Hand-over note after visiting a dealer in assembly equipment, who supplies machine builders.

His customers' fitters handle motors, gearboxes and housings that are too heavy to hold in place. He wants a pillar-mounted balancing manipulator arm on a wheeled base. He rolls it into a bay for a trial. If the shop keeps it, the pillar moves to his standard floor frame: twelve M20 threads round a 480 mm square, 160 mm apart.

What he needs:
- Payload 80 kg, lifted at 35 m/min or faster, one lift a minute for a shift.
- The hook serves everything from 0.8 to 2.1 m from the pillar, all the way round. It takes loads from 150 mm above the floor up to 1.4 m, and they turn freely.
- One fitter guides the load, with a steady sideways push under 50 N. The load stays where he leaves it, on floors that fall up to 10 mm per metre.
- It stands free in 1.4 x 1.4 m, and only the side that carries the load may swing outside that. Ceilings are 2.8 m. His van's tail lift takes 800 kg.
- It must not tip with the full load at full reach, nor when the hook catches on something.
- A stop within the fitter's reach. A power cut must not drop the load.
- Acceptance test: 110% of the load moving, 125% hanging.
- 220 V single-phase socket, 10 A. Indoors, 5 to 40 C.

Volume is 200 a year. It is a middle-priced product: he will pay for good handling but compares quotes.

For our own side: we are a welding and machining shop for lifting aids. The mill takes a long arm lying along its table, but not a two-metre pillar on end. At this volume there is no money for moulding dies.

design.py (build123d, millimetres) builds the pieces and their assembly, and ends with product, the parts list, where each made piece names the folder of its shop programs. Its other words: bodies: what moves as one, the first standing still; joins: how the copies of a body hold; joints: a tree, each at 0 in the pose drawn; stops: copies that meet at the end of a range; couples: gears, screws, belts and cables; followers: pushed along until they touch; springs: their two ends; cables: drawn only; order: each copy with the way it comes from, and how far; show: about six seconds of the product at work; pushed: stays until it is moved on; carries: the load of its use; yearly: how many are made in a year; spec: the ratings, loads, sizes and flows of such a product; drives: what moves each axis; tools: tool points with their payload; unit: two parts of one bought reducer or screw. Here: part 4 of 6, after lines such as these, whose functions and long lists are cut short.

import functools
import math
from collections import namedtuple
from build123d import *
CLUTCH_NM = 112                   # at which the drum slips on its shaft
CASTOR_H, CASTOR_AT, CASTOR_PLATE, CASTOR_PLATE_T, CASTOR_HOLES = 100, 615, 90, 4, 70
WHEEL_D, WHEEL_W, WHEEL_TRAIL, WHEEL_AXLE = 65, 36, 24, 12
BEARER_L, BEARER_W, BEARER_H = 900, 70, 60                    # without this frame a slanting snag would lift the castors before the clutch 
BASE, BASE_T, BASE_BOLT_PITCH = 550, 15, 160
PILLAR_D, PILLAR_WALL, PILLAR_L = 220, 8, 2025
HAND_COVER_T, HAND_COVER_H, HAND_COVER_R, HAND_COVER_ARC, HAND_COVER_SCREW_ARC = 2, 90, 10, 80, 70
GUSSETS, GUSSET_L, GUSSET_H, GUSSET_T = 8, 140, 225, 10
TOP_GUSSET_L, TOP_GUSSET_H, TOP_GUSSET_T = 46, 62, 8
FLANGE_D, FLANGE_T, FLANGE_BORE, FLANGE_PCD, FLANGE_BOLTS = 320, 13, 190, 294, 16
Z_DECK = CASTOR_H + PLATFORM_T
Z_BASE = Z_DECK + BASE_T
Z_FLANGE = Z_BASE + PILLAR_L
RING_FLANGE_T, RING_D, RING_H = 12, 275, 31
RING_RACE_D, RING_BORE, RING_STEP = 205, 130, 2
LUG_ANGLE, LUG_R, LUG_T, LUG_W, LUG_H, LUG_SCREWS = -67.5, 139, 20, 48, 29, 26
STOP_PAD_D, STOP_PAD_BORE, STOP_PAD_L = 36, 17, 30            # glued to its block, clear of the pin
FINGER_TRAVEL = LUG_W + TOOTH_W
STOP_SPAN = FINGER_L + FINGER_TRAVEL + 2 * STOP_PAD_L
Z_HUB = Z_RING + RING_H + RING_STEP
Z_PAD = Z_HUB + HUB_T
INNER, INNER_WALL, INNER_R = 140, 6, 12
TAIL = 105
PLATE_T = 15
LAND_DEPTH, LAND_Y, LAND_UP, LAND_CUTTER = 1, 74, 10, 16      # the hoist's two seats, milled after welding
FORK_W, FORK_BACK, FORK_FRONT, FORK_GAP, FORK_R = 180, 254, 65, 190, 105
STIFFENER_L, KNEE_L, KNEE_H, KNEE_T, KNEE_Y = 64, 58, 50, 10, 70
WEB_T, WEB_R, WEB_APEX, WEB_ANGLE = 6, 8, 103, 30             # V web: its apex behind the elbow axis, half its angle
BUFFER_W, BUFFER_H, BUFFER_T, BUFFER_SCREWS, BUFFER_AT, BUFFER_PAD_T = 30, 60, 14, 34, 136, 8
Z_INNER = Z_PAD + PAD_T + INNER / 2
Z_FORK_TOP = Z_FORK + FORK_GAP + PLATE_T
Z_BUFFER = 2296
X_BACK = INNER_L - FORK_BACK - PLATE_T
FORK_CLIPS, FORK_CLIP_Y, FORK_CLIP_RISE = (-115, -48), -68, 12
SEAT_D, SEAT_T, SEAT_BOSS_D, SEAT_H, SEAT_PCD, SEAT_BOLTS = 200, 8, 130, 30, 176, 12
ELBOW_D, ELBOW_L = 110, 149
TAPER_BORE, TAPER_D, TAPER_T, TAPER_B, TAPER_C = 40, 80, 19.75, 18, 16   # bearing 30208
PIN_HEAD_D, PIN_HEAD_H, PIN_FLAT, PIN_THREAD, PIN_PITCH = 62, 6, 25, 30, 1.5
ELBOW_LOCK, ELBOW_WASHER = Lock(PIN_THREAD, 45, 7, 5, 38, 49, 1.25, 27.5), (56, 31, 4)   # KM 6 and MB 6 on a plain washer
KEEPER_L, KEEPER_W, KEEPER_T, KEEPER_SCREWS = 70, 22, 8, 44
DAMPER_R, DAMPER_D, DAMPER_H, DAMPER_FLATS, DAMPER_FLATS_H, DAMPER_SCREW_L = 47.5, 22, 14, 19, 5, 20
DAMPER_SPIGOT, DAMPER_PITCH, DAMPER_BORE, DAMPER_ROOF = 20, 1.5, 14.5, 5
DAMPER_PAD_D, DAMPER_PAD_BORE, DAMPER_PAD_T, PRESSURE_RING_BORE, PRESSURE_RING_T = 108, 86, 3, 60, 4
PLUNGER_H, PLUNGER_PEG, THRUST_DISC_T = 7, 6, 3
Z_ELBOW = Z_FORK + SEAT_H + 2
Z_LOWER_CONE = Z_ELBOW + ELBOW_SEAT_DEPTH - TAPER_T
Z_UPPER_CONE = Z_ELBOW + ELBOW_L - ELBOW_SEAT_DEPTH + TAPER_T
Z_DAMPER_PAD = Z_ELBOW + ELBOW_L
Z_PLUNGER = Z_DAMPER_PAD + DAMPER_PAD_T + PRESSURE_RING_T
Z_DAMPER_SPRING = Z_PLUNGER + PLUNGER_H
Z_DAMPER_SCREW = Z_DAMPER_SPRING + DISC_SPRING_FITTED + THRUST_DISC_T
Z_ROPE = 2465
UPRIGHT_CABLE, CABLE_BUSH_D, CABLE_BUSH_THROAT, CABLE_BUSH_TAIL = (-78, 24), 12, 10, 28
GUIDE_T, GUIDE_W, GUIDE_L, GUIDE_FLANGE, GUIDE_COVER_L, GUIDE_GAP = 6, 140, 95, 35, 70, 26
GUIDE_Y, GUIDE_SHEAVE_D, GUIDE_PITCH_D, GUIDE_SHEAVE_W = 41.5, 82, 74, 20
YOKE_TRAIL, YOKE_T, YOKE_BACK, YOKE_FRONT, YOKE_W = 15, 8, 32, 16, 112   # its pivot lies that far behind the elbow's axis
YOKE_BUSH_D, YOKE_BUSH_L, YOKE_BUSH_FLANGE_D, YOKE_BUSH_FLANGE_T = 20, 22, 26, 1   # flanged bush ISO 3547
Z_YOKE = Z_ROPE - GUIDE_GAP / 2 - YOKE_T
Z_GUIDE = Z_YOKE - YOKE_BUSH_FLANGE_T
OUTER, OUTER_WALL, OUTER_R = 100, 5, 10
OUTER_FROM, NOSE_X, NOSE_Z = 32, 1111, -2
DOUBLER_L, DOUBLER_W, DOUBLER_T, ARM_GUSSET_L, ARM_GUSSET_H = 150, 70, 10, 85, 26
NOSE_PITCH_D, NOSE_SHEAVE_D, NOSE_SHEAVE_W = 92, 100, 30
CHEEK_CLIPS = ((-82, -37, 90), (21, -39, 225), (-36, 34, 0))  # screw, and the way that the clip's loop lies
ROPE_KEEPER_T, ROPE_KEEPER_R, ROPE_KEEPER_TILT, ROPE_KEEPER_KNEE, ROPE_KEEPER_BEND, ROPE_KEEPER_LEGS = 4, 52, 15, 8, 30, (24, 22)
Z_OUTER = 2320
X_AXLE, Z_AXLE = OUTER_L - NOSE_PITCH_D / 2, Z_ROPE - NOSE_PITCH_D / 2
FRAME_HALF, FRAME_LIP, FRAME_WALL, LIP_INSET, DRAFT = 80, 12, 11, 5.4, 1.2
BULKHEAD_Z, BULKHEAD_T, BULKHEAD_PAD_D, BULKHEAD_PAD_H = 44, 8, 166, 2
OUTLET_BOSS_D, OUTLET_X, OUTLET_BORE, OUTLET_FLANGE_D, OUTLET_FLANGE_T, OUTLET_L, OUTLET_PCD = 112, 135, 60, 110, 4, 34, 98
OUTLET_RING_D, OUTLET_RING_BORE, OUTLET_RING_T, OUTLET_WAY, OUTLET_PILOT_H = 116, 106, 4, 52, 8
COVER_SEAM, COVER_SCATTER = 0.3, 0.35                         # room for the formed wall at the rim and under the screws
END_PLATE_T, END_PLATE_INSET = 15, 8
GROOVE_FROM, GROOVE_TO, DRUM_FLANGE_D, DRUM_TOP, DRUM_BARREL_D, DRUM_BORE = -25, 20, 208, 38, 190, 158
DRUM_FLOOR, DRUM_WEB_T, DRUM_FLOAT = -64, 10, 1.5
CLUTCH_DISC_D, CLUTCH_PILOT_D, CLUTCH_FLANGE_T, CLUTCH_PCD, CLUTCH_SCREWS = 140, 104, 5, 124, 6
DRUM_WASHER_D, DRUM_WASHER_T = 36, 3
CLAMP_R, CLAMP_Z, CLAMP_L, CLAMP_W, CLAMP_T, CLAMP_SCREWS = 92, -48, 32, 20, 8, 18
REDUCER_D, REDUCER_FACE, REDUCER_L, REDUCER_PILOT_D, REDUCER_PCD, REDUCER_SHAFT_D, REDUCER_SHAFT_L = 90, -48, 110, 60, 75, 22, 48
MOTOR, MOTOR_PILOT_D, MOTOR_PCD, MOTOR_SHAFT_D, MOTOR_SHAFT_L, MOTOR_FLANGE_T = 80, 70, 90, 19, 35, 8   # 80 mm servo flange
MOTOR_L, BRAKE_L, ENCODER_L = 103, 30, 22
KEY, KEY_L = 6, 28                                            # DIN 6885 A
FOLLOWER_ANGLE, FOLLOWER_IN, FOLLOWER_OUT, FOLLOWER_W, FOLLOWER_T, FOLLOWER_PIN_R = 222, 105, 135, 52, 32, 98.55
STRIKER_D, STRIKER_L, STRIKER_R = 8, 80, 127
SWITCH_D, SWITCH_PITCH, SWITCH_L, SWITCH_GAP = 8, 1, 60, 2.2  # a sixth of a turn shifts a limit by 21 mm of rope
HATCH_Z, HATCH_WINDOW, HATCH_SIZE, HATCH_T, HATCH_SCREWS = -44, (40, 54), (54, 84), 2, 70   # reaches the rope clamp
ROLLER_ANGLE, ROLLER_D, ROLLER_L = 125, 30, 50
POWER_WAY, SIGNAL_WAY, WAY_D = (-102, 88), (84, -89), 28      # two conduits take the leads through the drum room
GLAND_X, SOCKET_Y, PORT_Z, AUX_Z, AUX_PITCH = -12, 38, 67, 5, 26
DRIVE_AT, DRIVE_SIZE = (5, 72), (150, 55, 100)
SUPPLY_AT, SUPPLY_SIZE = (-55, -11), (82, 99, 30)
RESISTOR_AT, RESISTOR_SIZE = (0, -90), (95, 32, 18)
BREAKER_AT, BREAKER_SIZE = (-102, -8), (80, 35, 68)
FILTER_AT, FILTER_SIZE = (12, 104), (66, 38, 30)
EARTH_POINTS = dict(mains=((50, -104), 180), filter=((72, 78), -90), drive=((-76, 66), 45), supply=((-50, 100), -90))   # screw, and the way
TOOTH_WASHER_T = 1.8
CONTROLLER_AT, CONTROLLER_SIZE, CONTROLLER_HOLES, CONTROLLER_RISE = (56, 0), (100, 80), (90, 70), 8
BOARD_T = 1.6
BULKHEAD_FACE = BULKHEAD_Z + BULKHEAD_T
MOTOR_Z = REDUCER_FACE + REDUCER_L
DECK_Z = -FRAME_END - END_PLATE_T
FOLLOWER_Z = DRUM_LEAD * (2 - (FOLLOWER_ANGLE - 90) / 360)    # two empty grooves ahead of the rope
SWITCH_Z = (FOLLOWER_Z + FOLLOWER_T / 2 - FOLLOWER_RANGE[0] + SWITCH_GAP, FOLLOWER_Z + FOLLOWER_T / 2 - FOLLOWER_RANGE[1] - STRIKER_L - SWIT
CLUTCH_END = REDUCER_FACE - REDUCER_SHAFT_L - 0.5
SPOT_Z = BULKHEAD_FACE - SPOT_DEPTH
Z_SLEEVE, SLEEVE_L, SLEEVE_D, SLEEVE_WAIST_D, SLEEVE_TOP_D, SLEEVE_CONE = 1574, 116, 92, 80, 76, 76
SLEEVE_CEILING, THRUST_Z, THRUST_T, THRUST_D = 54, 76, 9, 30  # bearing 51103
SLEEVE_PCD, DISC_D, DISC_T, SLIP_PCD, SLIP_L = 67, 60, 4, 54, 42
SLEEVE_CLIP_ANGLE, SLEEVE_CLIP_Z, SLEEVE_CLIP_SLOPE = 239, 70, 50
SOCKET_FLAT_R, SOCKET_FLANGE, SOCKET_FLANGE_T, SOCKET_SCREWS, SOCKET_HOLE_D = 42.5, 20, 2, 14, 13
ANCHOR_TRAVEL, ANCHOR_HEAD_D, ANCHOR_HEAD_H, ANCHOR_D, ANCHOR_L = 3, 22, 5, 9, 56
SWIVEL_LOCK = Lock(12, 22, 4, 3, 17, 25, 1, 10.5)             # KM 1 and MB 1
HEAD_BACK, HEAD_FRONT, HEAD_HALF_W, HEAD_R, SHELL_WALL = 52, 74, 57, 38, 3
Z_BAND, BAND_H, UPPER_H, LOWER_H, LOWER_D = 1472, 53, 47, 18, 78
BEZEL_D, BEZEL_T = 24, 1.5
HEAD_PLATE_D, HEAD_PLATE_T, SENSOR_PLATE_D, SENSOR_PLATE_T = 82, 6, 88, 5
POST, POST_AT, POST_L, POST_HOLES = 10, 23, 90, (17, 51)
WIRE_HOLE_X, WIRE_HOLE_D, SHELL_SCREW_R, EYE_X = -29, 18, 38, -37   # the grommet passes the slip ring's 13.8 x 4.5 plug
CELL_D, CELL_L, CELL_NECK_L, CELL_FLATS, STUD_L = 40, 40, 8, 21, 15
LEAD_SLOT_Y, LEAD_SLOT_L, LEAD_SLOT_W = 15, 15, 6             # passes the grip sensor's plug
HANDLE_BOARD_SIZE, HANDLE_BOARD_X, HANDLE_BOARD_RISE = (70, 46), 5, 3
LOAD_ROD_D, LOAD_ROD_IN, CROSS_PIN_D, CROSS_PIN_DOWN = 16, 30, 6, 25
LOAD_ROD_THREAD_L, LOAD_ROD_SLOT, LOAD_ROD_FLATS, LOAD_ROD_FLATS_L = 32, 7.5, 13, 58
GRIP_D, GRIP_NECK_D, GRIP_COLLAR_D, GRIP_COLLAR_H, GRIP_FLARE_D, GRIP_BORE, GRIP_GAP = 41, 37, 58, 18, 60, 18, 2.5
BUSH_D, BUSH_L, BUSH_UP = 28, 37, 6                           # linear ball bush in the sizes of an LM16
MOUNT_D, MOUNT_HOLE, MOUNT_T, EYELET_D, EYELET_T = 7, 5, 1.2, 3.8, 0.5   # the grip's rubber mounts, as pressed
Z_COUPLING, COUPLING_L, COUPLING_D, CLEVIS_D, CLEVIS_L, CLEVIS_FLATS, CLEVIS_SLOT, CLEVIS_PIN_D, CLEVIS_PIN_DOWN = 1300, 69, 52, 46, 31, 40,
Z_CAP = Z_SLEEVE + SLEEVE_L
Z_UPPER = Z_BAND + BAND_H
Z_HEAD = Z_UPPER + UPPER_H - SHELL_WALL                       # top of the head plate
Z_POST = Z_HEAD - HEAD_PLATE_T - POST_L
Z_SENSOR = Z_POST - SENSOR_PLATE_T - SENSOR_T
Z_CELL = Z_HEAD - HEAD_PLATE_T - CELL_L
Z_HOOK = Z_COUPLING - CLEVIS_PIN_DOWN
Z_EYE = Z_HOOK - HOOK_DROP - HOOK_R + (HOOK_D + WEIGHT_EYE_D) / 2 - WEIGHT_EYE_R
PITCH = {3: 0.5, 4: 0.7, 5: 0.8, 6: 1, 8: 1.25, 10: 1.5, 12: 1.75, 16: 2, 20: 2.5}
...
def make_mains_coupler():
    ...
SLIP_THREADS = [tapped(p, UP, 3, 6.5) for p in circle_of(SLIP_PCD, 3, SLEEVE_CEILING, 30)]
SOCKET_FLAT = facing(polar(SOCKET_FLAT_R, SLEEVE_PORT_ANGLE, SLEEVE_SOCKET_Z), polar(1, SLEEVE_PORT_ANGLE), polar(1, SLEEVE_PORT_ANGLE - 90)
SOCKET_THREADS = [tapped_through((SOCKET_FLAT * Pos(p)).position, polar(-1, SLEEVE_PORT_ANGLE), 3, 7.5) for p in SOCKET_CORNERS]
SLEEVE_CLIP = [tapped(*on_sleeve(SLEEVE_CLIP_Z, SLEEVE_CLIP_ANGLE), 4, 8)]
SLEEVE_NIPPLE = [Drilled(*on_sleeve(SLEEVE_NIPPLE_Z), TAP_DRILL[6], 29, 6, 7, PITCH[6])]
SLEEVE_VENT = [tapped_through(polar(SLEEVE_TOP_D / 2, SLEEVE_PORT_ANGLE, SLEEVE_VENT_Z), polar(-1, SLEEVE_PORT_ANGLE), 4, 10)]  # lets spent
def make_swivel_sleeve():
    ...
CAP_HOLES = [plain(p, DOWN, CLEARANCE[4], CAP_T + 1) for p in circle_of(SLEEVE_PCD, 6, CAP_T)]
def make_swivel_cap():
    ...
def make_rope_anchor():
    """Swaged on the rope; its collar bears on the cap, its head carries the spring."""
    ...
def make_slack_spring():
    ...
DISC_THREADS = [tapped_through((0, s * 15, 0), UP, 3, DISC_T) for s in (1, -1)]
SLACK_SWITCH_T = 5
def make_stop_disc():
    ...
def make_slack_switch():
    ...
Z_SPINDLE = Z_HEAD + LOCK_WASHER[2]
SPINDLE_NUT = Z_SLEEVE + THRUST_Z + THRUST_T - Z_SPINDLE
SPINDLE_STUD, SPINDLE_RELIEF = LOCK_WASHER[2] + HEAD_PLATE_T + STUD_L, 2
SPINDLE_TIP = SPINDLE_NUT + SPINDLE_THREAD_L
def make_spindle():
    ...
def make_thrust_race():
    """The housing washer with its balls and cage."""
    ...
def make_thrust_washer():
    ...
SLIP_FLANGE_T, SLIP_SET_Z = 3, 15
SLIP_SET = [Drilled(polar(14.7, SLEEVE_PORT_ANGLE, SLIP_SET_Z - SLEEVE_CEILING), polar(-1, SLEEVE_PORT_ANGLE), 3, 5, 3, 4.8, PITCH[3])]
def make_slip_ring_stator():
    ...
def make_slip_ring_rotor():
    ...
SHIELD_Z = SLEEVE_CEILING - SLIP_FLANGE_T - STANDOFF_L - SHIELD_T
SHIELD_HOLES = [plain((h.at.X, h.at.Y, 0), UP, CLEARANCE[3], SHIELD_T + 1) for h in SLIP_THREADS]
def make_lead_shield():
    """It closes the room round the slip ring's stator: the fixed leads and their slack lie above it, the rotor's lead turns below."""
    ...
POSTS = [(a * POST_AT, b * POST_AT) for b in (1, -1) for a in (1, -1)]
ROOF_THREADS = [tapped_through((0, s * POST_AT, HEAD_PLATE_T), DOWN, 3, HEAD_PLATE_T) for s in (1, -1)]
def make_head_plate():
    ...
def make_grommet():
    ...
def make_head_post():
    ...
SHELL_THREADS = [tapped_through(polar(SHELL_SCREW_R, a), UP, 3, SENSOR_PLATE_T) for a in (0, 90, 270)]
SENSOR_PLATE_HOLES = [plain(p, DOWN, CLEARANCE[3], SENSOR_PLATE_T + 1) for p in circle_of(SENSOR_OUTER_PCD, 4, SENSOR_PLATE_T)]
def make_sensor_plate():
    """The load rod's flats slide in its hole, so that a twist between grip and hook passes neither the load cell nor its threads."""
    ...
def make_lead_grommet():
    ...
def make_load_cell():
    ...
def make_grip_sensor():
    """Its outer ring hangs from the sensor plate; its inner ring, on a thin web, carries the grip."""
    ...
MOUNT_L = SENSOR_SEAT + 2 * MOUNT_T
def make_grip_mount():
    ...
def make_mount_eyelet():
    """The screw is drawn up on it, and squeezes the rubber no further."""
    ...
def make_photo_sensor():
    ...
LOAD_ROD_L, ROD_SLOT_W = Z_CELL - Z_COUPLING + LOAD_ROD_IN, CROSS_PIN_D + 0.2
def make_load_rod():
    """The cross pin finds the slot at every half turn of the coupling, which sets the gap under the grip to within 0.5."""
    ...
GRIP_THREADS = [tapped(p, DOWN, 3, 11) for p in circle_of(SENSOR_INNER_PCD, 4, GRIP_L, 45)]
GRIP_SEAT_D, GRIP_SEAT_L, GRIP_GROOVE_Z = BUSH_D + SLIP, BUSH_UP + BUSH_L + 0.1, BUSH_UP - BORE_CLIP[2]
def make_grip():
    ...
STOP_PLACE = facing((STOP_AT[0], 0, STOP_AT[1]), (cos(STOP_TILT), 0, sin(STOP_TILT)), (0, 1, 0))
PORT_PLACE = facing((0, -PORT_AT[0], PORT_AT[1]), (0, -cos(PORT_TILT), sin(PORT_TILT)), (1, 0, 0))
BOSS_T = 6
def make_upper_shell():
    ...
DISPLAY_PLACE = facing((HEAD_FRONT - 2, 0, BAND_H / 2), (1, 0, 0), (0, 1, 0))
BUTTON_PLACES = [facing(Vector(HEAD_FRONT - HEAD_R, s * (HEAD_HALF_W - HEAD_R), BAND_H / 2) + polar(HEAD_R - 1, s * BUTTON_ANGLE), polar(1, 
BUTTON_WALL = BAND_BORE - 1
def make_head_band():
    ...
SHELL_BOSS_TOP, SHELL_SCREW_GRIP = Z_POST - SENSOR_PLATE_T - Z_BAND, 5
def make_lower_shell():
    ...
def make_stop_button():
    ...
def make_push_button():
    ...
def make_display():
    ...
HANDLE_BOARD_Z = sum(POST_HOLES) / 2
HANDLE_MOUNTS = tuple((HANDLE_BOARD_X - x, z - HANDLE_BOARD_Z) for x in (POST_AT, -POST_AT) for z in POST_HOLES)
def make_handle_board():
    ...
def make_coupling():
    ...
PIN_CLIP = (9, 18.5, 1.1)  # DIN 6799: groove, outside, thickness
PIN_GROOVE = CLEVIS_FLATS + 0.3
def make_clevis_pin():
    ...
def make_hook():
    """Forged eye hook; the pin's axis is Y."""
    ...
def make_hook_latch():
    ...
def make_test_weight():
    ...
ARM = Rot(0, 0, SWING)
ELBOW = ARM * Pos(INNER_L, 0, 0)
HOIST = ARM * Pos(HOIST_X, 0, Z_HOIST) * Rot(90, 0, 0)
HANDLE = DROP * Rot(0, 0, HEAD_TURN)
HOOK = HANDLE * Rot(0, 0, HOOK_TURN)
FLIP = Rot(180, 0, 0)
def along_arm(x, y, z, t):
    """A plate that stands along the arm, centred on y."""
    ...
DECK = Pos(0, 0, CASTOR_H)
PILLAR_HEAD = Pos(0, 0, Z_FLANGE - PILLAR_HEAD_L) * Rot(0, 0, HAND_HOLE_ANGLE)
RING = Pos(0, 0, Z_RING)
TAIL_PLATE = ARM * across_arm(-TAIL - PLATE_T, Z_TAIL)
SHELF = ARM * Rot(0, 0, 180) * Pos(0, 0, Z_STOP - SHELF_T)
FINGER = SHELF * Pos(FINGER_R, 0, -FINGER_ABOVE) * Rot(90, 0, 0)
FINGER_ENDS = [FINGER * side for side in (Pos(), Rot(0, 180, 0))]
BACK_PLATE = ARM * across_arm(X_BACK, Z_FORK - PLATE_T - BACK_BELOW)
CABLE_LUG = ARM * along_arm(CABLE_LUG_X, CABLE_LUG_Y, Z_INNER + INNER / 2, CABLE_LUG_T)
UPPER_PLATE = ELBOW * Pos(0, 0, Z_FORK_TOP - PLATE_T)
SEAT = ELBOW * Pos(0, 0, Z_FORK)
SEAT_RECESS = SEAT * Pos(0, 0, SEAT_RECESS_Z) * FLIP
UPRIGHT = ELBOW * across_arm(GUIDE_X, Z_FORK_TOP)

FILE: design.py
GUIDE = ELBOW * facing((GUIDE_X, 0, Z_GUIDE), DOWN, (1, 0, 0))
YOKE = ELBOW * Pos(0, 0, Z_YOKE)
YOKE_PIVOT = YOKE * Pos(-YOKE_TRAIL, 0, 0)
GUIDES = [ELBOW * Pos(0, s * GUIDE_Y, Z_ROPE) for s in (1, -1)]
DAMPERS = [ELBOW * Pos(h.at.X, h.at.Y, 0) for h in DAMPER_HOLES]
BUFFERS = [ELBOW * facing(Vector(-WEB_APEX, 0, Z_BUFFER) + polar(-BUFFER_AT, -s * WEB_ANGLE), polar(1, s * (90 - WEB_ANGLE)), polar(-s, -s * WEB_ANGLE)) for s in (1, -1)]
CONES = [ELBOW * Pos(0, 0, Z_LOWER_CONE), ELBOW * Pos(0, 0, Z_UPPER_CONE) * FLIP]
AXLE = ELBOW * Pos(X_AXLE, 0, Z_AXLE) * Rot(90, 0, 0)
ROPE_KEEPER = AXLE * Rot(0, 0, ROPE_KEEPER_TILT) * facing((ROPE_KEEPER_R, -ROPE_KEEPER_KNEE, 0), (1, 0, 0), (0, -1, 0))
NOSE_BEARINGS = [AXLE * Pos(0, 0, NOSE_WEB / 2), AXLE * Pos(0, 0, -NOSE_SHEAVE_W / 2)]
AXLE_TAIL = AXLE * FLIP * Pos(0, 0, AXLE_GRIP - NOSE_W / 2)
SLEEVE = HANDLE * Pos(0, 0, Z_SLEEVE)


def cheek_clip(k, z, way):
    x, y, lie = CHEEK_CLIPS[k]
    return AXLE * Pos(x, y, z) * Rot(0, 0, lie) * (Pos() if way > 0 else Rot(0, 180, 0))


CLIPS = [CABLE_LUG * Pos(CABLE_LUG_THREAD[0].at) * Rot(0, 0, 180), BACK_PLATE * facing(BACK_CLIP[0].at, (0, 1, 0), (0, 0, 1)),
         cheek_clip(2, OUTER / 2, -1), cheek_clip(0, NOSE_W / 2, 1), cheek_clip(1, NOSE_W / 2, 1), cheek_clip(1, -NOSE_W / 2, -1),
         SLEEVE * facing(SLEEVE_CLIP[0].at, -SLEEVE_CLIP[0].along, polar(-1, SLEEVE_CLIP_ANGLE + 90)) * Rot(0, 0, -SLEEVE_CLIP_SLOPE)]
RAISED_CLIPS = [UPPER_PLATE * Pos(h.at) * Pos(0, 0, FORK_CLIP_RISE) * Rot(0, 0, 180) for h in FORK_CLIP_THREADS]
COVERS = [HOIST * side * Pos(0, 0, FRAME_HALF + COVER_SEAM) for side in (Pos(), FLIP)]
END_PLATE = HOIST * Pos(0, 0, DECK_Z)
REDUCER = HOIST * Pos(0, 0, REDUCER_FACE)
MOTOR_AT = HOIST * Pos(0, 0, MOTOR_Z)
BIG_BEARING = HOIST * Pos(0, 0, DRUM_TOP - BEARING["61826"][2])
DRUM_WASHER = HOIST * Pos(0, 0, CLUTCH_END) * FLIP
ROLLER = HOIST * Pos(RODS[2])
FOLLOWER = HOIST * FOLLOWER_TURN * Pos(0, 0, FOLLOWER_Z)
SWITCHES = [HOIST * Pos(*SWITCH_AT, z) * side for z, side in zip(SWITCH_Z, (Pos(), FLIP))]
EARTHS = [HOIST * Pos(*at, SPOT_Z) * Rot(0, 0, turn) for at, turn in EARTH_POINTS.values()]
FOOT_PINS = [HOIST * facing(h.at + h.along * 12, -h.along, UP) for h in FOOT_DOWEL_HOLES]
OUTLET = HOIST * OUTLET_PLACE
SIGNAL_PORT = HOIST * seats(SIGNAL_THREAD)[0]
GLAND = HOIST * seats(GLAND_THREAD)[0]
CONTROLLER = HOIST * Pos(*CONTROLLER_AT, DECK_Z - CONTROLLER_RISE) * FLIP
COUPLER_AT = Vector(-350, -PORT_Z, 1640)
MAINS_PLUG = Pos(-455, 240, Z_DECK + MAINS_PLUG_T / 2) * Rot(0, 0, 30)  # inside the coiled lead
CEILING = SLEEVE * Pos(0, 0, SLEEVE_CEILING)
CAP = HANDLE * Pos(0, 0, Z_CAP)
DISC = CAP * Pos(0, 0, -DISC_T)
SLEEVE_PORT = SLEEVE * SOCKET_FLAT
SHIELD = SLEEVE * Pos(0, 0, SHIELD_Z)
SWIVEL_TAB = SLEEVE * Pos(0, 0, THRUST_Z + THRUST_T + WASHER_M12[2])
HEAD_PLATE = HANDLE * Pos(0, 0, Z_HEAD - HEAD_PLATE_T)
UPPER, BAND = HANDLE * Pos(0, 0, Z_UPPER), HANDLE * Pos(0, 0, Z_BAND)
SIDE_PORT = UPPER * PORT_PLACE
SENSOR_PLATE = HANDLE * Pos(0, 0, Z_POST - SENSOR_PLATE_T)
SENSOR = HANDLE * Pos(0, 0, Z_SENSOR)
GRIP = HANDLE * Pos(0, 0, Z_COUPLING + GRIP_GAP)
MOUNTS = [GRIP * Pos(h.at) for h in GRIP_THREADS]
HANDLE_BOARD = HANDLE * facing((HANDLE_BOARD_X, POST_AT + POST / 2 + HANDLE_BOARD_RISE, Z_POST + HANDLE_BOARD_Z), (0, 1, 0), (-1, 0, 0))
CLEVIS_PIN = HOOK * facing((0, -CLEVIS_FLATS / 2, Z_HOOK), (0, -1, 0), (1, 0, 0))

if __name__ == "__main__":
    assembly = Compound(children=[
        DECK * make_platform(),  # Platform-1
        *[Rot(0, 0, a) * Pos(BEARER_W / 2, BEARER_L / 2, CASTOR_H - BEARER_H / 2) * make_bearer() for a in (0, 90, 180, 270)],  # Bearer
        *[DECK * c * make_castor() for c in CASTORS],  # Castor
        *[c * Pos(WHEEL_TRAIL, 0, WHEEL_D / 2) * Rot(90, 0, 0) * make_castor_wheel() for c in CASTORS],  # Castor wheel
        *[DECK * s * make_hex_bolt(8, 16) for s in seats(CASTOR_THREADS, CASTOR_PLATE_T)],  # Castor bolt
        Pos(0, 0, Z_DECK) * make_base_plate(),  # Base plate-1
        *[DECK * s * make_tube(*WASHER_M20) for s in seats(BASE_THREADS, BASE_T)],  # Base washer
        *[DECK * s * make_hex_bolt(20, 40) for s in seats(BASE_THREADS, BASE_T + WASHER_M20[2])],  # Base bolt
        Pos(0, 0, Z_BASE) * make_pillar_tube(),  # Pillar tube-1
        PILLAR_HEAD * make_pillar_head(),  # Pillar head-1
        PILLAR_HEAD * make_hand_cover(),  # Hand cover-1
        *[PILLAR_HEAD * s * make_button_screw(5, 10) for s in seats(HAND_THREADS, HAND_COVER_T)],  # Hand cover screw
        *[p * along_arm(0, 0, Z_BASE, GUSSET_T) * make_base_gusset() for p in PolarLocations(PILLAR_D / 2, GUSSETS).local_locations],  # Base gusset
        *[p * along_arm(0, 0, Z_FLANGE, -TOP_GUSSET_T) * FLIP * make_top_gusset() for p in PolarLocations(PILLAR_D / 2, GUSSETS).local_locations],  # Top gusset
        Pos(0, 0, Z_FLANGE) * make_pillar_flange(),  # Pillar flange-1
        RING * make_slewing_outer_ring(),  # Slewing outer ring-1
        ARM * RING * Pos(0, 0, RING_STEP) * make_slewing_inner_ring(),  # Slewing inner ring-1
        *[RING * s * make_hex_bolt(12, 25) for s in seats(RING_THREADS, FLANGE_T)],  # Flange bolt
        *[ARM * Pos(0, 0, Z_HUB) * s * make_cap_screw(10, 45) for s in seats(HUB_THREADS, RING_H)],  # Hub screw
        *[p * make_grease_nipple() for p in (RING * seats(RING_NIPPLE)[0], SLEEVE * seats(SLEEVE_NIPPLE)[0])],  # Grease nipple
        RING * LUG * make_stop_lug(),  # Stop lug-1
        *[RING * s * make_cap_screw(8, 30) for s in seats(LUG_THREADS, LUG_H - LUG_COUNTERBORE)],  # Lug screw
        RING * seats(LUG_DOWEL_HOLE, -10)[0] * make_dowel(8, 24),  # Lug dowel-1

        ARM * Pos(0, 0, Z_HUB) * make_arm_hub(),  # Arm hub-1
        ARM * Pos(0, 0, Z_PAD) * make_arm_pad(),  # Arm pad-1
        ARM * Pos(-TAIL, 0, Z_INNER) * make_inner_tube(),  # Inner tube-1
        TAIL_PLATE * make_tail_plate(),  # Tail plate-1
        SHELF * make_stop_shelf(),  # Stop shelf-1
        *[e * Pos(0, 0, STOP_SPAN / 2) * make_stop_block() for e in FINGER_ENDS],  # Stop block
        *[e * Pos(0, 0, STOP_SPAN / 2 - STOP_PAD_L) * make_stop_pad() for e in FINGER_ENDS],  # Stop pad
        FINGER * Pos(0, 0, FINGER_TRAVEL / 2) * make_stop_finger(),  # Stop finger-1
        FINGER * make_finger_pin(),  # Finger pin-1
        *[e * Pos(0, 0, FINGER_CLIP_Z) * Rot(0, 0, 90) * make_e_clip(*SHAFT_CLIP) for e in FINGER_ENDS],  # Finger clip
        CABLE_LUG * make_cable_lug(),  # Cable lug-1
        BACK_PLATE * make_back_plate(),  # Back plate-1
        *[ARM * Pos(X_BACK, 0, z) * make_stiffener() for z in (Z_INNER + INNER / 2, Z_INNER - INNER / 2 - PLATE_T)],  # Stiffener
        *[ARM * along_arm(X_BACK, s * KNEE_Y, Z_INNER - INNER / 2 - PLATE_T, KNEE_T) * Rot(0, 0, 180) * make_knee() for s in (1, -1)],  # Knee
        ELBOW * along_arm(-FORK_BACK, 0, Z_FORK_TOP, KNEE_T) * make_fork_rib(),  # Fork rib-1
        UPPER_PLATE * make_upper_fork_plate(),  # Upper fork plate-1
        SEAT * Pos(0, 0, -PLATE_T) * make_lower_fork_plate(),  # Lower fork plate-1
        SEAT * facing((-WEB_APEX, 0, FORK_GAP / 2), polar(1, 90 + WEB_ANGLE), polar(1, WEB_ANGLE)) * make_fork_web(),  # Fork web-1
        *[b * make_buffer_pad() for b in BUFFERS],  # Buffer pad
        *[b * Pos(0, 0, BUFFER_PAD_T) * make_buffer() for b in BUFFERS],  # Buffer
        *[b * s * make_button_screw(6, 12) for b in BUFFERS for s in seats(BUFFER_THREADS, BUFFER_INSERT_T)],  # Buffer screw
        UPRIGHT * make_guide_upright(),  # Guide upright-1

        SEAT * make_elbow_seat(),  # Elbow seat-1
        *[SEAT * s * make_hex_bolt(8, 20) for s in seats(SEAT_HOLES)],  # Seat bolt
        *[c * make_taper_cone() for c in CONES],  # Elbow cone
        *[c * make_taper_cup() for c in CONES],  # Elbow cup
        *[ELBOW * p * make_lip_seal() for p in (Pos(0, 0, Z_ELBOW), Pos(0, 0, Z_ELBOW + ELBOW_L) * FLIP)],  # Elbow seal
        SEAT * Pos(0, 0, SEAT_H) * make_seal_ring(),  # Seal ring-1
        CONES[0] * Pos(0, 0, TAPER_B) * make_elbow_spacer(),  # Elbow spacer-1
        ELBOW * Pos(0, 0, Z_UPPER_CONE) * Rot(0, 0, 90) * make_elbow_pin(),  # Elbow pin-1
        SEAT_RECESS * make_tube(*ELBOW_WASHER),  # Elbow washer-1
        SEAT_RECESS * Pos(0, 0, ELBOW_WASHER[2]) * make_tab_washer(ELBOW_LOCK),  # Elbow tab washer-1
        SEAT_RECESS * Pos(0, 0, ELBOW_WASHER[2] + ELBOW_LOCK.t) * make_slotted_nut(ELBOW_LOCK),  # Elbow nut-1
        ELBOW * Pos(KEEPER_X, 0, Z_FORK_TOP) * Rot(0, 0, 90) * make_pin_keeper(),  # Pin keeper-1
        *[UPPER_PLATE * s * make_hex_bolt(6, 16) for s in seats(KEEPER_THREADS, KEEPER_T)],  # Keeper bolt
        ELBOW * Pos(0, 0, Z_DAMPER_PAD) * make_damper_pad(),  # Damper pad-1
        ELBOW * Pos(0, 0, Z_DAMPER_PAD + DAMPER_PAD_T) * make_pressure_ring(),  # Pressure ring-1
        *[p * Pos(0, 0, Z_PLUNGER) * make_damper_plunger() for p in DAMPERS],  # Damper plunger
        *[p * Pos(0, 0, Z_DAMPER_SPRING) * make_damper_spring() for p in DAMPERS],  # Damper spring
        *[p * Pos(0, 0, Z_DAMPER_SCREW - THRUST_DISC_T) * make_thrust_disc() for p in DAMPERS],  # Thrust disc
        *[p * Pos(0, 0, Z_FORK_TOP) * make_damper_body() for p in DAMPERS],  # Damper body
        *[p * Pos(0, 0, Z_DAMPER_SCREW + DAMPER_SCREW_L) * make_hex_bolt(10, DAMPER_SCREW_L) for p in DAMPERS],  # Damper screw
        *[p * Pos(0, 0, Z_FORK_TOP + DAMPER_H) * make_nut(10, 16, 5) for p in DAMPERS],  # Damper nut

        GUIDE * make_guide_base(),  # Guide base-1
        *[UPRIGHT * s * make_button_screw(6, 16) for s in seats(UPRIGHT_HOLES)],  # Guide base screw
        YOKE_PIVOT * Pos(0, 0, -YOKE_BUSH_L) * make_yoke_boss(),  # Yoke boss-1
        YOKE_PIVOT * make_yoke_bush(),  # Yoke bush-1
        YOKE * make_guide_yoke(),  # Guide yoke-1
        YOKE_PIVOT * make_yoke_pin(),  # Yoke pin-1
        YOKE_PIVOT * Pos(0, 0, YOKE_CLIP_Z) * make_e_clip(*SHAFT_CLIP),  # Yoke clip-1
        *[g * Pos(0, 0, -GUIDE_GAP / 2) * make_guide_post() for g in GUIDES],  # Guide post
        *[g * Pos(0, 0, GUIDE_COLLAR - GUIDE_GAP / 2) * make_bearing_ring("6201", False) for g in GUIDES],  # Guide inner ring
        *[g * Pos(0, 0, GUIDE_COLLAR - GUIDE_GAP / 2) * make_bearing_ring("6201", True) for g in GUIDES],  # Guide outer ring
        *[g * make_guide_sheave() for g in GUIDES],  # Guide sheave
        *[g * Pos(0, 0, GUIDE_GAP / 2 - GUIDE_COLLAR) * make_guide_spacer() for g in GUIDES],  # Guide spacer
        YOKE * Pos(0, 0, YOKE_T + GUIDE_GAP) * make_guide_cover(),  # Guide cover-1
        *[YOKE * s * make_button_screw(8, 40) for s in seats(YOKE_THREADS, GUIDE_GAP + GUIDE_T)],  # Guide screw

        ELBOW * Pos(0, 0, Z_ELBOW) * make_elbow_hub(),  # Elbow hub-1
        ELBOW * Pos(0, 0, Z_OUTER) * make_outer_tube(),  # Outer tube-1
        ELBOW * Pos(0, 0, Z_OUTER - OUTER / 2 - DOUBLER_T) * make_doubler(),  # Doubler-1
        ELBOW * along_arm(ELBOW_D / 2, 0, Z_OUTER - OUTER / 2 - DOUBLER_T, -KNEE_T) * FLIP * make_arm_gusset(),  # Arm gusset-1
        ELBOW * facing((NOSE_X, 0, Z_OUTER + NOSE_Z), (-1, 0, 0), UP) * make_nose_cap(),  # Nose cap-1
        AXLE * Pos(0, 0, OUTER / 2) * make_cheek(),  # Cheek-1
        AXLE * Pos(0, 0, -NOSE_W / 2) * make_far_cheek(),  # Far cheek-1
        ROPE_KEEPER * make_rope_keeper(),  # Rope keeper-1
        AXLE * make_nose_sheave(),  # Nose sheave-1
        *[b * make_bearing_ring("6002", False) for b in NOSE_BEARINGS],  # Nose inner ring

        *[b * make_bearing_ring("6002", True) for b in NOSE_BEARINGS],  # Nose outer ring
        AXLE * Pos(0, 0, -NOSE_WEB / 2) * make_middle_spacer(),  # Middle spacer-1
        AXLE * Pos(0, 0, NOSE_SHEAVE_W / 2) * make_side_spacer(),  # Side spacer-1
        AXLE * FLIP * Pos(0, 0, NOSE_SHEAVE_W / 2) * make_sliding_bush(),  # Sliding bush-1
        AXLE * Pos(0, 0, NOSE_W / 2) * make_nose_axle(),  # Nose axle-1
        AXLE_TAIL * make_tube(*WASHER_M12),  # Axle washer-1
        AXLE_TAIL * Pos(0, 0, WASHER_M12[2]) * make_nut(12, 18, 10.8, 3.6),  # Axle nut-1
        *[c * make_cable_clip() for c in CLIPS + RAISED_CLIPS],  # Cable clip
        UPRIGHT * Pos(UPRIGHT_CABLE) * make_cable_bush(),  # Cable bush-1
        *[c * Pos(0, 0, CLIP_T) * make_button_screw(4, 8) for c in CLIPS],  # Clip screw
        *[c * FLIP * make_tube(10, CLEARANCE[4], FORK_CLIP_RISE) for c in RAISED_CLIPS],  # Clip spacer
        *[c * Pos(0, 0, CLIP_T) * make_cap_screw(4, 20) for c in RAISED_CLIPS],  # Spacer screw

        HOIST * make_hoist_frame(),  # Hoist frame-1
        *[HOIST * s * make_hex_bolt(10, 35) for s in seats(FOOT_THREADS, PLATE_T - LAND_DEPTH)],  # Hoist bolt
        FOOT_PINS[0] * make_dowel(8, 24),  # Hoist dowel-1
        FOOT_PINS[1] * make_diamond_pin(8, 24),  # Diamond pin-1
        *[c * make_hoist_cover() for c in COVERS],  # Hoist cover
        *[c * s * make_button_screw(4, 10) for c in COVERS for s in seats(COVER_HOLES, COVER_SCATTER)],  # Cover screw
        HOIST * HATCH_PLACE * make_rope_hatch(),  # Rope hatch-1
        *[HOIST * s * make_button_screw(4, 10) for s in seats(HATCH_THREADS, HATCH_T)],  # Hatch screw
        OUTLET * make_rope_outlet(),  # Rope outlet-1
        OUTLET * Pos(0, 0, OUTLET_FLANGE_T) * make_outlet_ring(),  # Outlet ring-1
        *[OUTLET * s * make_button_screw(5, 16) for s in seats(OUTLET_HOLES, OUTLET_RING_T)],  # Outlet screw
        HOIST * make_reducer_carrier(),  # Reducer carrier-1
        *[HOIST * s * make_cap_screw(5, 18) for s in seats(CARRIER_HOLES)],  # Carrier screw
        REDUCER * make_reducer_case(),  # Reducer case-1
        REDUCER * make_reducer_input(),  # Reducer input-1
        REDUCER * make_reducer_output(),  # Reducer output-1
        *[HOIST * s * make_cap_screw(6, 20) for s in seats(CARRIER_REDUCER_HOLES)],  # Reducer screw
        *[p * make_key() for p in (REDUCER * Pos(DRUM_KEYWAY - 0.3 - KEY, 0, REDUCER_KEY_Z), MOTOR_AT * Pos(MOTOR_KEYWAY - 0.3 - KEY, 0, MOTOR_KEY_Z))],  # Key
        MOTOR_AT * make_motor_stator(),  # Motor stator-1
        MOTOR_AT * make_motor_rotor(),  # Motor rotor-1
        MOTOR_AT * Pos(0, 0, MOTOR_L) * make_motor_brake(),  # Motor brake-1
        MOTOR_AT * Pos(0, 0, MOTOR_L + BRAKE_L) * make_motor_encoder(),  # Motor encoder-1
        *[REDUCER * s * make_cap_screw(6, 20) for s in seats(MOTOR_THREADS, MOTOR_FLANGE_T)],  # Motor screw
        HOIST * make_drum(),  # Drum-1
        HOIST * make_clutch_hub(),  # Clutch hub-1
        HOIST * make_clutch_disc(),  # Clutch disc-1
        *[HOIST * s * make_cap_screw(6, 12) for s in seats(CLUTCH_THREADS, CLUTCH_FLANGE_T)],  # Clutch screw
        BIG_BEARING * make_thin_ring("61826", False),  # Drum inner ring-1
        BIG_BEARING * make_thin_ring("61826", True),  # Drum outer ring-1
        HOIST * Pos(0, 0, DRUM_FLOOR) * make_drum_spacer(),  # Drum spacer-1
        DRUM_WASHER * make_drum_washer(),  # Drum washer-1
        DRUM_WASHER * Pos(0, 0, DRUM_WASHER_T) * make_hex_bolt(8, 20),  # Drum bolt-1
        HOIST * facing((0, -CLAMP_R, CLAMP_Z), (0, -1, 0), UP) * make_rope_clamp(),  # Rope clamp-1
        *[HOIST * s * make_button_screw(6, 20) for s in seats(CLAMP_THREADS, CLAMP_T)],  # Clamp screw
        END_PLATE * make_end_plate(),  # End plate-1
        *[HOIST * s * make_cap_screw(6, 25) for s in seats(END_THREADS, END_PLATE_T)],  # End plate screw
        *[HOIST * s * make_dowel(6, 24) for s in seats(END_DOWEL_HOLES, -12)],  # End plate dowel
        *[HOIST * Pos(p.X, p.Y, BULKHEAD_Z) * make_guide_rod() for p in RODS[:2]],  # Guide rod
        HOIST * Pos(*POWER_WAY, BULKHEAD_Z) * make_power_conduit(),  # Power conduit-1
        HOIST * Pos(*SIGNAL_WAY, BULKHEAD_Z) * Rot(0, 0, -45) * make_signal_conduit(),  # Signal conduit-1
        ROLLER * Pos(0, 0, BULKHEAD_Z) * make_roller_axle(),  # Roller axle-1
        ROLLER * Pos(0, 0, ROLLER_Z) * make_pressure_roller(),  # Pressure roller-1
        *[ROLLER * Pos(0, 0, z) * Rot(0, 0, ROLLER_ANGLE + 180) * make_e_clip(*ROLLER_CLIP) for z in ROLLER_CLIPS],  # Roller clip
        FOLLOWER * make_follower(),  # Follower-1
        FOLLOWER * facing((FOLLOWER_PIN_R, 0, 0), (1, 0, 0)) * make_dowel(3, FOLLOWER_PIN_L),  # Follower pin-1
        FOLLOWER * Pos(STRIKER_R, 0, FOLLOWER_T / 2 - STRIKER_L) * make_dowel(STRIKER_D, STRIKER_L),  # Striker-1
        *[s * make_limit_switch() for s in SWITCHES],  # Limit switch
        *[p * make_nut(SWITCH_D, 13, 4) for p in (HOIST * seats(UPPER_SWITCH_THREAD)[0], END_PLATE * seats(LOWER_SWITCH_THREAD)[0])],  # Switch nut
        END_PLATE * Pos(DRIVE_AT) * FLIP * make_servo_drive(),  # Servo drive-1
        END_PLATE * Pos(SUPPLY_AT) * Rot(0, 0, 90) * FLIP * make_power_supply(),  # Power supply-1
        END_PLATE * Pos(RESISTOR_AT) * FLIP * make_braking_resistor(),  # Braking resistor-1
        *[END_PLATE * s * make_cap_screw(4, 10) for s in seats(DRIVE_THREADS + SUPPLY_THREADS + RESISTOR_THREADS, FEET_T)],  # Deck screw
        CONTROLLER * make_controller_board(),  # Controller board-1
        *[END_PLATE * s * make_tube(6, 3.2, CONTROLLER_RISE) for s in seats(CONTROLLER_THREADS)],  # Controller spacer
        *[END_PLATE * s * make_cap_screw(3, 16) for s in seats(CONTROLLER_THREADS, CONTROLLER_RISE + BOARD_T)],  # Controller screw
        HOIST * Pos(*BREAKER_AT, BULKHEAD_FACE) * Rot(0, 0, 90) * make_breaker(),  # Breaker-1
        HOIST * Pos(*FILTER_AT, BULKHEAD_FACE) * make_mains_filter(),  # Mains filter-1
        HOIST * Pos(*FILTER_AT, BULKHEAD_FACE + FILTER_SIZE[2]) * make_filter_terminals(),  # Filter terminals-1
        *[HOIST * s * make_cap_screw(4, 10) for s in seats(BREAKER_THREADS + FILTER_THREADS, FEET_T)],  # Bulkhead screw
        *[e * make_tube(10, 5.3, TOOTH_WASHER_T) for e in EARTHS],  # Tooth washer
        *[e * Pos(0, 0, TOOTH_WASHER_T) * make_earth_lug() for e in EARTHS],  # Earth lug
        *[e * Pos(0, 0, TOOTH_WASHER_T + 1) * make_tube(10, 5.3, 1) for e in EARTHS],  # Earth washer
        *[e * Pos(0, 0, TOOTH_WASHER_T + 2) * make_cap_screw(5, 10) for e in EARTHS],  # Earth screw
        GLAND * make_gland(),  # Mains gland-1
        ARM * Pos(COUPLER_AT) * make_mains_coupler(),  # Mains coupler-1
        MAINS_PLUG * make_mains_plug(),  # Mains plug-1
        SIGNAL_PORT * make_socket(),  # Socket-1
        *[p * make_aux_socket() for p in (*[HOIST * s for s in seats(AUX_THREADS)], SIDE_PORT * Pos(0, 0, BEZEL_T))],  # Aux socket
        SIGNAL_PORT * Pos(0, 0, SOCKET_FACE) * make_plug(),  # Hoist plug-1

        CAP * Pos(0, 0, ANCHOR_TRAVEL) * make_rope_anchor(),  # Rope anchor-1
        CAP * Pos(0, 0, ANCHOR_TRAVEL + ANCHOR_HEAD_H) * make_slack_spring(),  # Slack spring-1
        CAP * make_swivel_cap(),  # Swivel cap-1
        *[CAP * s * make_cap_screw(4, 16) for s in seats(CAP_HOLES)],  # Cap screw
        DISC * make_stop_disc(),  # Stop disc-1
        DISC * make_slack_switch(),  # Slack switch-1
        *[DISC * s * make_button_screw(3, 8) for s in seats(DISC_THREADS, SLACK_SWITCH_T)],  # Slack switch screw
        SLEEVE * make_swivel_sleeve(),  # Swivel sleeve-1
        SLEEVE * seats(SLEEVE_VENT)[0] * make_button_screw(4, 8),  # Vent screw-1
        SLEEVE_PORT * make_swivel_socket(),  # Swivel socket-1
        SLEEVE_PORT * Pos(0, INNER_PLUG_Y, -SOCKET_BACK) * make_inner_plug(6),  # Ring plug-1
        SLEEVE_PORT * Pos(0, -INNER_PLUG_Y, -SOCKET_BACK) * make_inner_plug(3),  # Switch plug-1
        *[SLEEVE * s * make_button_screw(3, 8) for s in seats(SOCKET_THREADS, SOCKET_FLANGE_T)],  # Socket screw
        SLEEVE_PORT * Pos(0, 0, SOCKET_FACE) * make_angle_plug(),  # Handle plug-1
        SLEEVE * Pos(0, 0, THRUST_Z) * make_thrust_race(),  # Thrust race-1
        SLEEVE * Pos(0, 0, THRUST_Z + 6.2) * make_thrust_washer(),  # Thrust washer-1
        SLEEVE * Pos(0, 0, THRUST_Z + THRUST_T) * make_tube(*WASHER_M12),  # Swivel washer-1
        SWIVEL_TAB * make_tab_washer(SWIVEL_LOCK),  # Swivel tab washer-1
        SWIVEL_TAB * Pos(0, 0, SWIVEL_LOCK.t) * make_slotted_nut(SWIVEL_LOCK),  # Swivel nut-1
        CEILING * make_bearing_ring("6003", False),  # Swivel inner ring-1
        CEILING * make_bearing_ring("6003", True),  # Swivel outer ring-1
        CEILING * make_slip_ring_stator(),  # Slip ring stator-1
        CEILING * make_slip_ring_rotor(),  # Slip ring rotor-1
        *[SLEEVE * s * make_standoff() for s in seats(SLIP_THREADS, SLIP_FLANGE_T)],  # Standoff
        SHIELD * make_lead_shield(),  # Lead shield-1
        *[SHIELD * s * make_button_screw(3, 8) for s in seats(SHIELD_HOLES)],  # Shield screw
        CEILING * seats(SLIP_SET, -0.7)[0] * make_set_screw(3, 4),  # Slip ring set screw-1
        HANDLE * Pos(0, 0, Z_SPINDLE) * make_spindle(),  # Spindle-1
        HANDLE * Pos(0, 0, Z_HEAD) * make_tube(*LOCK_WASHER),  # Spindle washer-1
        HEAD_PLATE * make_head_plate(),  # Head plate-1
        HEAD_PLATE * Pos(WIRE_HOLE_X, 0, 0) * make_grommet(),  # Grommet-1
        *[HANDLE * Pos(*p, Z_POST) * make_head_post() for p in POSTS],  # Head post
        *[HANDLE * Pos(*p, Z_HEAD) * make_button_screw(4, 16) for p in POSTS],  # Upper post screw
        *[SENSOR_PLATE * Pos(p) * FLIP * make_cap_screw(4, 12) for p in POSTS],  # Lower post screw
        SENSOR_PLATE * make_sensor_plate(),  # Sensor plate-1
        SENSOR_PLATE * Pos(0, LEAD_SLOT_Y, SENSOR_PLATE_T) * make_lead_grommet(),  # Lead grommet-1
        HANDLE * Pos(0, 0, Z_CELL) * make_load_cell(),  # Load cell-1
        SENSOR * make_grip_sensor(),  # Grip sensor-1
        *[SENSOR_PLATE * s * make_cap_screw(3, 10) for s in seats(SENSOR_PLATE_HOLES)],  # Sensor screw
        SENSOR_PLATE * Pos(EYE_X, 0, 0) * make_photo_sensor(),  # Photo sensor-1
        SENSOR_PLATE * Pos(EYE_X, 0, SENSOR_PLATE_T) * make_nut(6, 10, 3),  # Photo sensor nut-1
        GRIP * make_grip(),  # Grip-1
        *[m * make_mount_eyelet() for m in MOUNTS],  # Mount eyelet
        *[m * Pos(0, 0, EYELET_T) * make_grip_mount() for m in MOUNTS],  # Grip mount
        *[m * Pos(0, 0, EYELET_T + MOUNT_L) * make_tube(*WASHER_M3) for m in MOUNTS],  # Mount washer
        *[m * Pos(0, 0, EYELET_T + MOUNT_L + WASHER_M3[2]) * make_button_screw(3, 20) for m in MOUNTS],  # Grip screw
        GRIP * Pos(0, 0, BUSH_UP) * make_tube(BUSH_D, LOAD_ROD_D + SLIP, BUSH_L),  # Linear bearing-1
        GRIP * Pos(0, 0, GRIP_GROOVE_Z) * make_bore_clip(),  # Bearing clip-1
        HOOK * Pos(0, 0, Z_CELL - LOAD_ROD_L) * make_load_rod(),  # Load rod-1
        HANDLE_BOARD * make_handle_board(),  # Handle board-1
        *[HANDLE_BOARD * Pos(*p, -HANDLE_BOARD_RISE) * make_tube(6, 3.2, HANDLE_BOARD_RISE) for p in HANDLE_MOUNTS],  # Board spacer
        *[HANDLE_BOARD * Pos(*p, BOARD_T) * make_cap_screw(3, 12) for p in HANDLE_MOUNTS],  # Board screw
        UPPER * make_upper_shell(),  # Upper shell-1
        *[HEAD_PLATE * s * make_tube(*WASHER_M3) for s in seats(ROOF_THREADS, SHELL_WALL)],  # Roof washer
        *[HEAD_PLATE * s * make_button_screw(3, 10) for s in seats(ROOF_THREADS, SHELL_WALL + WASHER_M3[2])],  # Roof screw
        BAND * make_head_band(),  # Head band-1
        BAND * make_lower_shell(),  # Lower shell-1
        *[SENSOR_PLATE * s * make_cap_screw(3, 10) for s in seats(SHELL_THREADS, SHELL_SCREW_GRIP)],  # Shell screw
        UPPER * STOP_PLACE * make_stop_button(),  # Stop button-1
        UPPER * STOP_PLACE * Pos(0, 0, -BOSS_T - 3) * make_nut(16, 19, 3),  # Stop button nut-1
        SIDE_PORT * make_tube(BEZEL_D, 16.2, BEZEL_T),  # Socket bezel-1
        SIDE_PORT * Pos(0, 0, -BOSS_T - 3) * make_nut(16, 19, 3),  # Socket nut-1
        BAND * DISPLAY_PLACE * make_display(),  # Display-1
        *[BAND * p * make_push_button() for p in BUTTON_PLACES],  # Push button
        *[BAND * p * Pos(0, 0, -BUTTON_WALL - 2.5) * make_nut(12, 14, 2.5) for p in BUTTON_PLACES],  # Button nut
        HOOK * Pos(0, 0, Z_COUPLING) * make_coupling(),  # Coupling-1
        HOOK * facing((0, 25, Z_COUPLING - CROSS_PIN_DOWN), (0, -1, 0)) * make_tube(CROSS_PIN_D, 3.6, 50),  # Cross pin-1
        CLEVIS_PIN * make_clevis_pin(),  # Clevis pin-1
        CLEVIS_PIN * Pos(0, 0, -PIN_GROOVE - PIN_CLIP[2] - 0.025) * make_e_clip(*PIN_CLIP),  # Clevis clip-1
        HOOK * Pos(0, 0, Z_HOOK) * make_hook(),  # Hook-1
        HOOK * Pos(0, 0, Z_HOOK) * make_hook_latch(),  # Hook latch-1
        HOOK * Pos(0, 0, Z_EYE) * make_test_weight(),  # Test weight-1
    ])


# ================================================================ the product
BLUE, GREY, BLACK_ANODISED = "#2f6fde paint", "#6d7580 plastic", "#151517 anodised"
ZINC, CREAM = "zinc steel", "#e6dfbe plastic"
S235, C45, ALUMINIUM, ACETAL = "mild steel S235", "steel C45", "aluminium 6061-T6", "acetal (POM)"
RING_UNIT = "four-point ball slewing ring 320 x 130 x 33, flanged, with lip seals"
CASTOR_UNIT = "swivel castor 65 mm with total brake, 450 kg"
TAPER_UNIT = "taper roller bearing 30208, 40 x 80 x 19.75"
MOTOR_UNIT = "AC servo motor 220 V 1000 W 3.18 N m 3000 rpm (5000 at most), 80 flange, with 24 V spring-applied brake and multi-turn absolute encoder"
REDUCER_UNIT = "planetary reducer size 90, two-stage 50:1, 160 N m"
CLUTCH_UNIT = f"friction torque limiter 70 to 200 N m with a flanged disc, bore 22 with keyway, set to {CLUTCH_NM} N m"
DRUM_UNIT = "ball bearing 61826-2RS, 130 x 165 x 18"
THRUST_UNIT = "thrust ball bearing 51103, 17 x 30 x 9"
SLIP_UNIT = "through-bore slip ring 20 x 42, 12 ways, 2 A"
SOCKET_UNIT = "keyed M12 flange socket, 8 poles, 2 A, with a six-way and a three-way inner plug"
FILTER_UNIT = "mains filter 250 V 10 A with shrouded terminals"
HOOK_UNIT = "forged eye hook 500 kg with safety latch"


def made(material, finish, *names, **more):
    return {name: {"folder": name.lower().replace(" ", "_"), "material": material, "finish": finish, **more} for name in names}


def standard(size, *names, **more):
    return {name: {"bought": size, **more} for name in names}


def bought(what, finish, grams, material="steel", **more):
    return {"bought": what, "finish": finish, "material": material, "grams": grams, **more}


pieces = {
    **made(S235, BLUE, "Platform", "Bearer", "Base plate", "Pillar tube", "Pillar head", "Base gusset", "Top gusset", "Pillar flange", "Stop lug", "Stop shelf", "Stop block", "Arm hub",
           "Inner tube", "Tail plate", "Cable lug", "Back plate", "Stiffener", "Knee", "Fork rib", "Upper fork plate", "Lower fork plate", "Fork web", "Buffer pad", "Guide upright",
           "Guide base", "Yoke boss", "Guide yoke", "Guide cover", "Outer tube", "Doubler", "Arm gusset", "Nose cap", "Cheek", "Far cheek", "Rope keeper", "Rope hatch", "Hand cover"),
    **made(C45, "blackened steel", "Damper body", threads=[*threads(DAMPER_THREAD), thread(True, DAMPER_SPIGOT, DAMPER_PITCH, -PLATE_T, -DAMPER_RELIEF)]),
    **made("structural steel S355", BLUE, "Arm pad", "Elbow hub", "Stop finger", "Yoke pin"),
    **made(C45, BLUE, "Elbow seat"),
    **made(C45, "steel", "Seal ring", "Elbow spacer", "Drum", "Drum spacer", "Guide rod", "Roller axle"),
    **made(S235, ZINC, "Pin keeper", "Rope clamp", "Drum washer", "Stop disc", "Thrust disc", "Pressure ring"),
    **made("free-cutting steel 11SMnPb30", ZINC, "Guide post", "Guide spacer", "Side spacer", "Middle spacer", "Sliding bush", "Damper plunger"),
    **made("alloy steel 42CrMo4", "blackened steel", "Finger pin"),
    **made("alloy steel 42CrMo4", "blackened steel", "Elbow pin", threads=[thread(True, PIN_THREAD, PIN_PITCH, PIN_END, PIN_NUT + 1)]),

    **made("alloy steel 42CrMo4", "blackened steel", "Spindle", threads=[thread(True, 12, PITCH[12], -SPINDLE_STUD, -4), thread(True, 12, 1, SPINDLE_NUT + SPINDLE_RELIEF, SPINDLE_TIP)]),
    **made("hardened shaft steel", "steel", "Load rod", threads=[thread(True, LOAD_ROD_D, PITCH[16], 0, LOAD_ROD_THREAD_L), thread(True, 12, PITCH[12], LOAD_ROD_L + 3, LOAD_ROD_L + STUD_L)]),
    **made(C45, "brass", "Nose axle"),  # yellow zinc
    **made(C45, ZINC, "Coupling", threads=[thread(False, LOAD_ROD_D, PITCH[16], 0, CLEVIS_L - COUPLING_L)]),
    **made(C45, ZINC, "Clevis pin"),
    **made("stainless steel 304", "stainless steel", "Outlet ring"),
    **made("spring steel", "blackened steel", "Slack spring"),
    **made("rubber NBR", "black rubber", "Stop pad"),  # 80 Shore A
    **made("phenolic laminate", "brown plastic", "Damper pad"),  # a friction grade
    **made(ACETAL, CREAM, "Guide sheave", "Nose sheave", "Pressure roller", "Follower"),
    **made(ACETAL, "black plastic", "Grip", "Lead shield"),
    **made("PVC", "grey plastic", "Power conduit", "Signal conduit"),
    **made("aluminium A356", BLUE, "Hoist frame"),
    **made("ABS V0", GREY, "Hoist cover"),
    **made(ALUMINIUM, "#1c3fa8 anodised", "Rope outlet"),
    **made(ALUMINIUM, "aluminium", "End plate", "Reducer carrier", "Head plate", "Sensor plate", "Head post"),
    **made(ALUMINIUM, BLACK_ANODISED, "Swivel sleeve", "Swivel cap"),
    **made("resin", BLUE, "Upper shell", "Lower shell"),
    **made("resin", "#1b1b1e paint", "Head band"),
    **made("FR4", "green", "Controller board", "Handle board"),

    **standard("ISO4017 M20x40", "Base bolt", finish="blackened steel"),
    **standard("ISO4017 M12x25", "Flange bolt", finish=ZINC),
    **standard("ISO4017 M10x35", "Hoist bolt", finish=ZINC),
    **standard("ISO4017 M10x20", "Damper screw", finish="blackened steel"),
    **standard("ISO4017 M8x20", "Seat bolt", "Drum bolt", finish=ZINC),
    **standard("ISO4017 M8x16", "Castor bolt"),
    **standard("ISO4017 M6x16", "Keeper bolt"),
    **standard("ISO4762 M10x45", "Hub screw"),
    **standard("ISO4762 M8x30", "Lug screw"),
    **standard("ISO4762 M6x25", "End plate screw"),
    **standard("ISO4762 M6x20", "Reducer screw", "Motor screw"),
    **standard("ISO4762 M6x12", "Clutch screw"),
    **standard("ISO4762 M5x18", "Carrier screw"),
    **standard("ISO4762 M5x10", "Earth screw"),
    **standard("ISO4762 M4x20", "Spacer screw", finish=ZINC),
    **standard("ISO4762 M4x16", "Cap screw", finish="blackened steel"),
    **standard("ISO4762 M4x12", "Lower post screw"),
    **standard("ISO4762 M4x10", "Deck screw", "Bulkhead screw"),
    **standard("ISO4762 M3x16", "Controller screw"),
    **standard("ISO4762 M3x12", "Board screw"),
    **standard("ISO4762 M3x10", "Sensor screw", "Shell screw"),
    **standard("ISO7380 M8x40", "Guide screw", finish=ZINC),
    **standard("ISO7380 M6x20", "Clamp screw"),
    **standard("ISO7380 M6x16", "Guide base screw", finish=ZINC),
    **standard("ISO7380 M6x12", "Buffer screw", finish=ZINC),
    **standard("ISO7380 M5x16", "Outlet screw", finish=ZINC),
    **standard("ISO7380 M5x10", "Hand cover screw", finish=ZINC),
    **standard("ISO7380 M4x16", "Upper post screw"),
    **standard("ISO7380 M4x10", "Cover screw", "Hatch screw"),
    **standard("ISO7380 M4x8", "Clip screw", "Vent screw", finish=ZINC),
    **standard("ISO7380 M3x20", "Grip screw"),
    **standard("ISO7380 M3x10", "Roof screw"),
    **standard("ISO7380 M3x8", "Slack switch screw", "Shield screw", "Socket screw"),
    **standard("ISO4026 M3x4", "Slip ring set screw"),
    **standard("ISO4035 M10", "Damper nut", finish="blackened steel"),
    **standard("ISO7040 M12", "Axle nut"),
    **standard("ISO4035 M8x1", "Switch nut"),
    **standard("ISO4035 M6", "Photo sensor nut"),
    **standard("ISO7089 M20", "Base washer", finish="blackened steel"),
    **standard("ISO7089 M12", "Axle washer", "Swivel washer"),
    **standard("ISO7089 M3", "Mount washer", "Roof washer"),
    **standard("ISO2338 8x80", "Striker"),
    **standard("ISO2338 8x24", "Hoist dowel", "Lug dowel"),
    **standard("ISO2338 6x24", "End plate dowel"),
    **standard("ISO2338 3x20", "Follower pin"),
    **standard("DIN6799 7", "Roller clip"),
    **standard("DIN6799 9", "Clevis clip"),
    **standard("DIN6799 12", "Finger clip", "Yoke clip"),
    **standard("BEARING 6201", "Guide inner ring", "Guide outer ring"),
    **standard("BEARING 6002", "Nose inner ring", "Nose outer ring"),
    **standard("BEARING 6003", "Swivel inner ring", "Swivel outer ring"),
    **standard("GLAND M16", "Mains gland"),

    "Castor": bought(CASTOR_UNIT, ZINC, 750),
    "Castor wheel": bought(CASTOR_UNIT, "black plastic", 160, "PA6"),
    "Slewing outer ring": bought(RING_UNIT, BLUE, 8200, threads=threads(RING_THREADS + LUG_THREADS + RING_NIPPLE)),
    "Slewing inner ring": bought(RING_UNIT, "steel", 4700),
    "Grease nipple": bought("grease nipple DIN 71412 M6", "brass", 4, threads=[thread(True, 6, 1, 0, -5)]),
    "Buffer": bought("rubber buffer 60 x 30 x 14 with steel insert", "black rubber", 45, "rubber NBR"),
    "Elbow cone": bought(TAPER_UNIT, "steel", 290),
    "Elbow cup": bought(TAPER_UNIT, "steel", 135),
    "Elbow seal": bought("radial lip seal DIN 3760 50 x 80 x 8", "black rubber", 35, "rubber NBR"),
    "Elbow nut": bought("slotted nut KM 6, M30 x 1.5", "blackened steel", 43, threads=[thread(False, PIN_THREAD, PIN_PITCH, 0, ELBOW_LOCK.height)]),
    "Elbow tab washer": bought("tab washer MB 6", "steel", 8),
    "Elbow washer": bought("plain washer ISO 7089, 56 x 31 x 4", ZINC, 54),
    "Damper spring": bought("stack of 12 disc springs DIN 2093 A 14 x 7.2 x 0.8, in six nested pairs", "blackened steel", 9),
    "Yoke bush": bought("flanged plain bearing, PTFE-lined steel, 18 x 20 x 22", "steel", 11),
    "Cable clip": bought("P-clip for 6 mm cable", ZINC, 3),
    "Clip spacer": bought("steel spacer 10 x 4.5 x 12", ZINC, 6),
    "Diamond pin": bought("diamond locating pin 8 m6 x 24, hardened and ground", "steel", 7),
    "Clutch hub": bought(CLUTCH_UNIT, "blackened steel", 950),
    "Clutch disc": bought(CLUTCH_UNIT, "steel", 660),
    "Reducer case": bought(REDUCER_UNIT, "blackened steel", 2500, threads=threads(REDUCER_THREADS + MOTOR_THREADS)),
    "Reducer input": bought(REDUCER_UNIT, "steel", 600),
    "Reducer output": bought(REDUCER_UNIT, "steel", 800, threads=threads(SHAFT_THREAD)),
    "Key": bought("parallel key DIN 6885 A 6 x 6 x 28", "steel", 7),
    "Motor stator": bought(MOTOR_UNIT, "black paint", 1750, "aluminium"),
    "Motor rotor": bought(MOTOR_UNIT, "steel", 900),
    "Motor brake": bought(MOTOR_UNIT, "black paint", 650),
    "Motor encoder": bought(MOTOR_UNIT, "#b02020 plastic", 120, "PBT"),
    "Drum inner ring": bought(DRUM_UNIT, "steel", 330),
    "Drum outer ring": bought(DRUM_UNIT, "steel", 600),
